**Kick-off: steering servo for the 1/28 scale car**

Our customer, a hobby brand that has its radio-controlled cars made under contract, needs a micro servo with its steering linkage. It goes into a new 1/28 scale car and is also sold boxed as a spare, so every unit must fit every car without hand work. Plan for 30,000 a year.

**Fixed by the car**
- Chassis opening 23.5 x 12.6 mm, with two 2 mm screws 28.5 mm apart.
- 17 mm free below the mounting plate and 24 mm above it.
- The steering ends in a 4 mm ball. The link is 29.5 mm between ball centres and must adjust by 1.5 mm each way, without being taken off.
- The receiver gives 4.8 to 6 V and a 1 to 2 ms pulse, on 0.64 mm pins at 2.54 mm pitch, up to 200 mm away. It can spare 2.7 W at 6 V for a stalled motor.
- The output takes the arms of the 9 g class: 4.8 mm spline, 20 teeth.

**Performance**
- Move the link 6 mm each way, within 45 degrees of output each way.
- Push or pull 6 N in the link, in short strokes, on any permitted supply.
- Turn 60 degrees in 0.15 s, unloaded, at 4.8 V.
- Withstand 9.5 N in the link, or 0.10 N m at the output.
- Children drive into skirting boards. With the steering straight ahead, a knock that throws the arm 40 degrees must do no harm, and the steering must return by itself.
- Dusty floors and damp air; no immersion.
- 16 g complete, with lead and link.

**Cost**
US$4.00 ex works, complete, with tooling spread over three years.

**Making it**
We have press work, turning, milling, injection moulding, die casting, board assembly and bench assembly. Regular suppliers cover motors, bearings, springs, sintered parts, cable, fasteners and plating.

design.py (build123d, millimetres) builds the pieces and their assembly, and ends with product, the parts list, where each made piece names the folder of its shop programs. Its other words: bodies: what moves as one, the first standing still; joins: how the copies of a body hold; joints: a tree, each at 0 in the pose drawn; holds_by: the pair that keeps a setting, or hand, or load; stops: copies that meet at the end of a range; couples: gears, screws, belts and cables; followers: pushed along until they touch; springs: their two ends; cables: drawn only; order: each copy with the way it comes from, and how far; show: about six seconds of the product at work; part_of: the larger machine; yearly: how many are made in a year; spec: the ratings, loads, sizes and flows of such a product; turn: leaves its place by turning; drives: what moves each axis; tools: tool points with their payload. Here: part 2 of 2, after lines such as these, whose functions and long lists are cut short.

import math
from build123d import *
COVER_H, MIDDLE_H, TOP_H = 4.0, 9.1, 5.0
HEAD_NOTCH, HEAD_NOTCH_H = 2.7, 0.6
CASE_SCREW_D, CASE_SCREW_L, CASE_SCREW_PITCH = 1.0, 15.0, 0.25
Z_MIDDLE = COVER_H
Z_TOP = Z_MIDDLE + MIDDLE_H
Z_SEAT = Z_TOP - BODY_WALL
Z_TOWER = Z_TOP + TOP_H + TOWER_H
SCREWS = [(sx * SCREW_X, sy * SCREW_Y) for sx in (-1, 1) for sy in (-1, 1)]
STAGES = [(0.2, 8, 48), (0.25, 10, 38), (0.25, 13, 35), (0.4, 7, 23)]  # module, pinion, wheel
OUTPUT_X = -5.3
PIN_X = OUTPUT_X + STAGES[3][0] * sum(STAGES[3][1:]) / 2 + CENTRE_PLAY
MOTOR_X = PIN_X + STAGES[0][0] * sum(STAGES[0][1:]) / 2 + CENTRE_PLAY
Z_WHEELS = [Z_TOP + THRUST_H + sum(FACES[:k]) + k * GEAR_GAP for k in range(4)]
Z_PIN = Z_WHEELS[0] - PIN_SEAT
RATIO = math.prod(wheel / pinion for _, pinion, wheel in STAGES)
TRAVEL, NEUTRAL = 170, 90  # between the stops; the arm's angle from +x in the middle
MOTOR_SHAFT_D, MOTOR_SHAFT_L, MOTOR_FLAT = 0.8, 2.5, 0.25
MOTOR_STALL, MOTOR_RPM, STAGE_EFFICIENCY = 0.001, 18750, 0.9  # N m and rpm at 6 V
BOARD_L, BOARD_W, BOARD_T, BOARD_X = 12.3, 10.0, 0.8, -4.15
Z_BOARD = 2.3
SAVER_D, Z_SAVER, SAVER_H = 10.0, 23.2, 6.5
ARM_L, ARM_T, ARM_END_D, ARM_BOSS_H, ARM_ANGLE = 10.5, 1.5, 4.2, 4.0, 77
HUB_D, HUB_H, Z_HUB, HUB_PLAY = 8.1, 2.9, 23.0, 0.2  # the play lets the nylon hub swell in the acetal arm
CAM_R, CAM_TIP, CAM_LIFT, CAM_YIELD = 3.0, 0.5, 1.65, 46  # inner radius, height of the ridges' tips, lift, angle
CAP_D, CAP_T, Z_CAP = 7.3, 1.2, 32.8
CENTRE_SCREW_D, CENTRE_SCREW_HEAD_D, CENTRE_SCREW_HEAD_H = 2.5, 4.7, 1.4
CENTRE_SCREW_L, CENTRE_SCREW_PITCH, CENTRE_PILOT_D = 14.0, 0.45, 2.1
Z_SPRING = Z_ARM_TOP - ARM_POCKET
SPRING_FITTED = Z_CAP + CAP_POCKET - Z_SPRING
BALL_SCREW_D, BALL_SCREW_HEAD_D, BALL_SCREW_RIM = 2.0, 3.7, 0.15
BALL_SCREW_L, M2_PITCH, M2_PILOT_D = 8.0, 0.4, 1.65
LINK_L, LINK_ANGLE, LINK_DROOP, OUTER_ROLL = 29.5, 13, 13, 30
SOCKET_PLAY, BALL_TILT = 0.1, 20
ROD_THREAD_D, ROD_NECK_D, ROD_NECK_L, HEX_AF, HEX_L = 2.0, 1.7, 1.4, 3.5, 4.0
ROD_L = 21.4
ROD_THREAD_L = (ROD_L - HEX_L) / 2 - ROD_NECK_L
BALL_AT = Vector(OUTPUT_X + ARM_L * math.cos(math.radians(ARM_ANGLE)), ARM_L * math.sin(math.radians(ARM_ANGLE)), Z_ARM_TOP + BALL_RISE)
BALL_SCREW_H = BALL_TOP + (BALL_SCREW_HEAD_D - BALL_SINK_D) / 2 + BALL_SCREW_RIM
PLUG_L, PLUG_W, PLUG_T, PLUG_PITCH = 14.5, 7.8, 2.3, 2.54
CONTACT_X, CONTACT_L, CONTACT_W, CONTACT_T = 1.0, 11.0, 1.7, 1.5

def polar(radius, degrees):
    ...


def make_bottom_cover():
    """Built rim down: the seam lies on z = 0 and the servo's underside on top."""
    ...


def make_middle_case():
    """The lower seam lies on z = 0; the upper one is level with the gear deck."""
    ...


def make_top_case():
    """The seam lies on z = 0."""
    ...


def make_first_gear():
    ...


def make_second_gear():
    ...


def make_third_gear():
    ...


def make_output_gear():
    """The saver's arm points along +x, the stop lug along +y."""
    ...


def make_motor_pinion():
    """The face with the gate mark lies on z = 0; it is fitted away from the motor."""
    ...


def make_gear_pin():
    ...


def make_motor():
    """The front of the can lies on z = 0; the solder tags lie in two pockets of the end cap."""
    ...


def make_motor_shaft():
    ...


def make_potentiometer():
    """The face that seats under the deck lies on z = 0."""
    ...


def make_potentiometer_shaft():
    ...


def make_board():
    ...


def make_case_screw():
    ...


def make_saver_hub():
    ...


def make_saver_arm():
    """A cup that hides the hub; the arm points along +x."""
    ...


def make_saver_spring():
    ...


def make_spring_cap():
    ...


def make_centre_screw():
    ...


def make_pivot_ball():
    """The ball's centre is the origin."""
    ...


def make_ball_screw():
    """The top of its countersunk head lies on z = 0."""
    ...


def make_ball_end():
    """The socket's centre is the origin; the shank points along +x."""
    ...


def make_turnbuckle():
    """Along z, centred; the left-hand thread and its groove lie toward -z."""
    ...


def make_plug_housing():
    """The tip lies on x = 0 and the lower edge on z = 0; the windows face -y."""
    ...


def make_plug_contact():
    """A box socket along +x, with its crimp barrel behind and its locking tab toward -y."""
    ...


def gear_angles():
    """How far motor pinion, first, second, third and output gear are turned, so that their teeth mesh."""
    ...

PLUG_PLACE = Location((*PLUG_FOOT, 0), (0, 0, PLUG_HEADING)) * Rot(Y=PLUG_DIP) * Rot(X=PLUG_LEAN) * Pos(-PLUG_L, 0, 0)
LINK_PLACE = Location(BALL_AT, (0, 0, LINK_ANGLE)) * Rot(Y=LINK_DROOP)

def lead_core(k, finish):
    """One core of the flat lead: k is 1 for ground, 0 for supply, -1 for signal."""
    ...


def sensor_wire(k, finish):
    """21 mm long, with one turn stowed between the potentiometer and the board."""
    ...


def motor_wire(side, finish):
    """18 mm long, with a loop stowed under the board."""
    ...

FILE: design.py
if __name__ == "__main__":
    turned = gear_angles()
    case_screw, ball_end, contact = make_case_screw(), make_ball_end(), make_plug_contact()
    assembly = Compound(children=[
        Location((0, 0, Z_MIDDLE)) * make_middle_case(),  # Middle case-1
        Location((0, 0, Z_TOP)) * make_top_case(),  # Top case-1
        Location((0, 0, COVER_H), (180, 0, 0)) * make_bottom_cover(),  # Bottom cover-1
        *[Location((x, y, HEAD_NOTCH_H), (180, 0, 0)) * case_screw for x, y in SCREWS],  # Case screw
        Location((MOTOR_X, 0, Z_SEAT)) * make_motor(),  # Motor-1
        Location((MOTOR_X, 0, Z_SEAT), (0, 0, turned[0])) * make_motor_shaft(),  # Motor shaft-1
        Location((MOTOR_X, 0, Z_SEAT + MOTOR_SHAFT_L), (180, 0, -turned[0])) * make_motor_pinion(),  # Motor pinion-1
        Location((PIN_X, 0, Z_PIN)) * make_gear_pin(),  # Gear pin-1
        Location((PIN_X, 0, Z_WHEELS[0]), (0, 0, turned[1])) * make_first_gear(),  # First gear-1
        Location((OUTPUT_X, 0, Z_WHEELS[1]), (0, 0, turned[2])) * make_second_gear(),  # Second gear-1
        Location((PIN_X, 0, Z_WHEELS[2]), (0, 0, turned[3])) * make_third_gear(),  # Third gear-1
        Location((OUTPUT_X, 0, Z_WHEELS[3]), (0, 0, ARM_ANGLE)) * make_output_gear(),  # Output gear-1
        Location((OUTPUT_X, 0, Z_SEAT)) * make_potentiometer(),  # Potentiometer-1
        Location((OUTPUT_X, 0, Z_SEAT), (0, 0, ARM_ANGLE)) * make_potentiometer_shaft(),  # Potentiometer shaft-1
        Location((BOARD_X, 0, Z_BOARD)) * make_board(),  # Control board-1
        Location((OUTPUT_X, 0, Z_HUB), (0, 0, ARM_ANGLE)) * make_saver_hub(),  # Saver hub-1
        Location((OUTPUT_X, 0, Z_SAVER), (0, 0, ARM_ANGLE)) * make_saver_arm(),  # Saver arm-1
        Location((OUTPUT_X, 0, Z_SPRING)) * make_saver_spring(),  # Saver spring-1
        Location((OUTPUT_X, 0, Z_CAP)) * make_spring_cap(),  # Spring cap-1
        Location((OUTPUT_X, 0, Z_CAP + CAP_T)) * make_centre_screw(),  # Centre screw-1
        Location(BALL_AT) * make_pivot_ball(),  # Pivot ball-1
        Location(BALL_AT + (0, 0, BALL_SCREW_H), (0, 0, 30)) * make_ball_screw(),  # Ball screw-1
        LINK_PLACE * ball_end,  # Inner ball end-1
        LINK_PLACE * Pos(LINK_L / 2, 0, 0) * Rot(0, 90, 0) * Rot(0, 0, 30) * make_turnbuckle(),  # Turnbuckle-1
        LINK_PLACE * Pos(LINK_L, 0, 0) * Rot(OUTER_ROLL, 0, 180) * ball_end,  # Outer ball end-1
        PLUG_PLACE * make_plug_housing(),  # Plug housing-1
        *[PLUG_PLACE * Pos(CONTACT_X, PLUG_T / 2, PLUG_W / 2 + k * PLUG_PITCH) * contact for k in (-1, 0, 1)],  # Plug contact
    ])

Z = [0, 0, 1]
BELOW = [0, 0, -1]
LINK_WAY, RING_WAY = list(Plane(LINK_PLACE).x_dir), list(Plane(LINK_PLACE).z_dir)
OUTER_AT = list((LINK_PLACE * Pos(LINK_L, 0, 0)).position)
STALL = MOTOR_STALL * RATIO * STAGE_EFFICIENCY ** len(STAGES)
OUTPUT_RANGE = [NEUTRAL - TRAVEL / 2 - ARM_ANGLE, NEUTRAL + TRAVEL / 2 - ARM_ANGLE]
LOCK, RACK_Y = 45, 13.5  # of the car's steering
MOTOR = "micro brushed DC motor 8 x 10 x 10.5, 6 V, 18750 rpm, 0.45 A at stall, flatted shaft 0.8"
POT = "servo potentiometer 10 mm, 5k linear, flatted shaft 1.5"
PLUG = "servo lead plug, 3 ways, 2.54 mm pitch, 3 A, with crimped socket contacts"


def forming_thread(d, pitch, start, end):
    return {"male": True, "d": d, "pitch": -pitch, "from": [0, 0, start], "to": [0, 0, end]}


def hinge(name, body, x, z):
    return {"name": name, "type": "hinge", "on": "case", "moves": body, "at": [x, 0, z], "axis": Z}


def mesh(follows, drive, stage, pinion, wheel):
    return {"follows": follows, "drive": drive, "ratio": -STAGES[stage][2] / STAGES[stage][1], "between": [pinion, wheel]}


def steer(angle, seconds, knock=0):
    """The output at that angle from neutral, with the link's outer end on the straight line of the car's steering rack."""
    arm = NEUTRAL + angle + knock
    heading = math.degrees(math.asin((RACK_Y - polar(ARM_L, arm)[1]) / LINK_L))
    move = {"output": NEUTRAL + angle - ARM_ANGLE, "saver.turn": knock, "ball.lean": LINK_DROOP, "ball.turn": round(heading - LINK_ANGLE + ARM_ANGLE - arm)}
    return {"move": move, "seconds": seconds}


product = {
    "name": "Micro steering servo with servo saver and turnbuckle link",
    "yearly": 30000,
    "pieces": {
        "Top case": {"folder": "top_case", "material": "ABS", "finish": "black plastic"},
        "Middle case": {"folder": "middle_case", "material": "ABS", "finish": "black plastic"},
        "Bottom cover": {"folder": "bottom_cover", "material": "ABS", "finish": "black plastic"},
        "Motor pinion": {"folder": "motor_pinion", "material": "PA6", "finish": "white plastic"},
        "First gear": {"folder": "first_gear", "material": "PA6", "finish": "white plastic"},
        "Second gear": {"folder": "second_gear", "material": "acetal (POM)", "finish": "white plastic"},
        "Third gear": {"folder": "third_gear", "material": "PA6-GF30", "finish": "white plastic"},
        "Output gear": {"folder": "output_gear", "material": "PA6-GF30", "finish": "white plastic"},
        "Control board": {"folder": "control_board", "material": "FR4", "finish": "green plastic"},
        "Saver hub": {"folder": "saver_hub", "material": "PA6", "finish": "white plastic"},
        "Saver arm": {"folder": "saver_arm", "material": "acetal (POM)", "finish": "white plastic"},
        "Saver spring": {"folder": "saver_spring", "material": "spring steel", "finish": "nickel"},
        "Spring cap": {"folder": "spring_cap", "material": "acetal (POM)", "finish": "white plastic"},
        "Pivot ball": {"folder": "pivot_ball", "material": "brass C360", "finish": "brass"},
        # Both ball ends are the same untapped moulding. The turnbuckle forms its threads in them, and the nylon's grip keeps the length set.
        "Inner ball end": {"folder": "ball_end", "material": "PA6", "finish": "black plastic"},
        "Outer ball end": {"folder": "ball_end", "material": "PA6", "finish": "black plastic"},
        "Turnbuckle": {"folder": "turnbuckle", "material": "brass C360", "finish": "nickel",
                       "threads": [forming_thread(ROD_THREAD_D, M2_PITCH, end * (ROD_L / 2 - ROD_THREAD_L), end * ROD_L / 2) for end in (-1, 1)]},
        "Motor": {"bought": MOTOR, "material": "steel", "finish": "zinc steel", "grams": 3.2},
        "Motor shaft": {"bought": MOTOR, "material": "steel", "finish": "steel", "grams": 0.05},
        "Potentiometer": {"bought": POT, "material": "PBT-GF30", "finish": "black plastic", "grams": 0.5},
        "Potentiometer shaft": {"bought": POT, "material": "brass", "finish": "brass", "grams": 0.12},
        "Gear pin": {"bought": "hardened and ground gear shaft 1 h6 x 10, length within 0.1, steel", "material": "steel", "finish": "steel", "grams": 0.06},
        # All screws form their threads in moulded pilots, which also locks them.
        "Case screw": {"bought": "thread-forming pan head screw 1 x 15, cross recess, nickel plated", "material": "steel", "finish": "nickel", "grams": 0.1,
                       "threads": [forming_thread(CASE_SCREW_D, CASE_SCREW_PITCH, 5 - CASE_SCREW_L, -CASE_SCREW_L)]},
        "Centre screw": {"bought": "button head socket screw M2.5 x 14, head 4.7, key 1.5", "material": "steel", "finish": "blackened steel", "grams": 0.6,
                         "threads": [forming_thread(CENTRE_SCREW_D, CENTRE_SCREW_PITCH, 0, -CENTRE_SCREW_L)]},
        "Ball screw": {"bought": "countersunk socket screw M2 x 8, head 3.7, key 1.3", "material": "steel", "finish": "blackened steel", "grams": 0.2,
                       "threads": [forming_thread(BALL_SCREW_D, M2_PITCH, -1, -BALL_SCREW_L)]},
        "Plug housing": {"bought": PLUG, "material": "PA6", "finish": "black plastic", "grams": 0.25},
        "Plug contact": {"bought": PLUG, "material": "brass", "finish": "#d9c9a0 metal", "grams": 0.07},
    },
    "bodies": {
        "case": ["Middle case-1"],
        "rotor": ["Motor shaft-1", "Motor pinion-1"],
        "first": ["First gear-1"],
        "second": ["Second gear-1"],
        "third": ["Third gear-1"],
        "shaft": ["Output gear-1", "Potentiometer shaft-1", "Saver hub-1", "Spring cap-1", "Centre screw-1", "Saver spring-1"],
        "arm": ["Saver arm-1", "Pivot ball-1", "Ball screw-1"],
        "link": ["Inner ball end-1", "Turnbuckle-1", "Outer ball end-1"],
    },
    "joins": [
        ["Motor-1", "Middle case-1", "press"],
        ["Potentiometer-1", "Middle case-1", "press"],
        ["Gear pin-1", "Middle case-1", "press"],
        ["Motor pinion-1", "Motor shaft-1", "press"],
        ["Output gear-1", "Potentiometer shaft-1", "press"],
    ],
    "joints": [
        {**hinge("output", "shaft", OUTPUT_X, Z_TOWER), "range": OUTPUT_RANGE},
        hinge("third gear", "third", PIN_X, Z_WHEELS[2]),
        hinge("second gear", "second", OUTPUT_X, Z_WHEELS[1]),
        hinge("first gear", "first", PIN_X, Z_WHEELS[0]),
        hinge("motor", "rotor", MOTOR_X, Z_SEAT),
        {"name": "saver", "type": "turn-slide", "on": "shaft", "moves": "arm", "at": [OUTPUT_X, 0, Z_SPRING], "axis": Z,
         "range": {"slide": [0, CAM_LIFT], "turn": [-CAM_YIELD, CAM_YIELD]}},
        {"name": "ball", "type": "ball", "on": "arm", "moves": "link", "at": list(BALL_AT), "axis": RING_WAY,
         "range": {"tilt": [-15, 15], "lean": [LINK_DROOP - BALL_TILT, LINK_DROOP + BALL_TILT], "turn": [-65, 205]}, "holds_by": "load"},
    ],
    "stops": [
        *[{"joint": "output", "at": end, "between": ["Output gear-1", "Top case-1"]} for end in OUTPUT_RANGE],
        *[{"joint": "saver.turn", "at": end, "between": ["Saver arm-1", "Saver hub-1"]} for end in (-CAM_YIELD, CAM_YIELD)],
    ],
    "couples": [
        mesh("third gear", "output", 3, "Third gear-1", "Output gear-1"),
        mesh("second gear", "third gear", 2, "Second gear-1", "Third gear-1"),
        mesh("first gear", "second gear", 1, "First gear-1", "Second gear-1"),
        mesh("motor", "first gear", 0, "Motor pinion-1", "First gear-1"),
    ],
    "followers": [{"joint": "saver.slide", "between": ["Saver arm-1", "Saver hub-1"], "toward": -1}],
    "springs": [{"copy": "Saver spring-1", "from": ["arm", [OUTPUT_X, 0, Z_SPRING]], "to": ["shaft", [OUTPUT_X, 0, Z_SPRING + SPRING_FITTED]]}],
    # The peak is the stall torque at 6 V; the rated torque is taken as a third of it.
    "drives": [{"joint": "output", "by": ["Motor-1", "Motor shaft-1"], "rated": round(STALL / 3, 3), "peak": round(STALL, 3), "speed": round(6 * MOTOR_RPM / RATIO)}],
    # The payload is a push or pull of 6 N along the link, not a weight that hangs on it
    "tools": [{"on": "Outer ball end-1", "at": OUTER_AT, "payload_kg": 0.6}],
    # Supply: 4.8 to 6 V from the car's receiver, 0.45 A at stall, on the red and black cores (28 AWG, 1.4 A) to J1.
    # Logic rail: 3.3 V, 50 mA, from the regulator U3, for the controller U1 and the potentiometer.
    # Command: the white core brings the pulse of 1 to 2 ms to J1 and on to U1.
    # Motor: the H-bridge U2 (1.8 A) drives it from the pads M1 through the two motor wires. There is no brake and no fan.
    # Sensor: U1 reads the potentiometer's wiper from J2 through the three sensor wires.
    # Stop: the car's power switch cuts the rail.
    "cables": [
        lead_core(1, "black plastic"), lead_core(0, "#d0281a plastic"), lead_core(-1, "white plastic"),
        sensor_wire(-1, "black plastic"), sensor_wire(0, "white plastic"), sensor_wire(1, "#d0281a plastic"),
        motor_wire(-1, "black plastic"), motor_wire(1, "#d0281a plastic"),
    ],
    "order": [
        {"put": ["Middle case-1"]},
        # Lead, motor and potentiometer are first soldered to the board on the bench. Their wires are long enough for the board
        # to hang beside the case while potentiometer and motor are pushed in.
        {"put": ["Potentiometer-1", "Potentiometer shaft-1"], "from": BELOW, "travel": 25},
        # The pinion goes on with its gate mark up.
        {"group": "motor", "steps": [{"put": ["Motor-1", "Motor shaft-1"]}, {"put": ["Motor pinion-1"], "from": Z, "travel": 5}]},
        {"put": ["@motor"], "from": BELOW, "travel": 20},
        *[{"put": [name], "from": Z, "travel": 15} for name in ("Gear pin-1", "First gear-1", "Second gear-1", "Third gear-1", "Output gear-1", "Top case-1")],
        # The wires' loops are tucked in above and below the board.
        {"put": ["Control board-1"], "from": BELOW, "travel": 8},
        {"put": ["Bottom cover-1"], "from": BELOW, "travel": 8},
        {"put": [f"Case screw-{k}" for k in range(1, 5)], "from": BELOW, "travel": 18},
        *[{"put": [name], "from": Z, "travel": 16} for name in ("Saver hub-1", "Saver arm-1", "Saver spring-1", "Spring cap-1", "Centre screw-1")],
        {"group": "link", "steps": [
            {"put": ["Inner ball end-1"]},
            {"put": ["Turnbuckle-1"], "from": LINK_WAY, "travel": 8},
            {"put": ["Outer ball end-1"], "from": LINK_WAY, "travel": 8},
            # The ball snaps through the socket's mouth.
            {"put": ["Pivot ball-1"], "from": RING_WAY, "travel": 6},
        ]},
        {"put": ["@link"], "from": Z, "travel": 8},
        {"put": ["Ball screw-1"], "from": Z, "travel": 10},
        # The plug comes crimped on the lead
        {"put": ["Plug housing-1", "Plug contact-1", "Plug contact-2", "Plug contact-3"], "from": Z, "travel": 10},
    ],
    "show": [
        steer(0, 0.6), steer(LOCK, 0.8), steer(-LOCK, 1.4), steer(0, 0.8), steer(0, 0.5, knock=40), steer(0, 0.4),
        steer(-LOCK / 2, 0.5), steer(LOCK / 2, 0.6),
        {"move": {"output": 0, "ball.turn": 0, "ball.lean": 0}, "seconds": 0.6},
    ],
    "part_of": "radio-controlled car",
    # The mass is an estimate: 14 g in all, less 1.5 g for the lead's cores, which are drawn as cables.
    "spec": {"grams": 12.5, "volts": 6, "watts": 2.7,
             "loads": [{"joint": "output", "newton_metres": 0.10}, {"on": "Outer ball end-1", "newtons": 9.5, "way": LINK_WAY, "at": OUTER_AT}]},
}
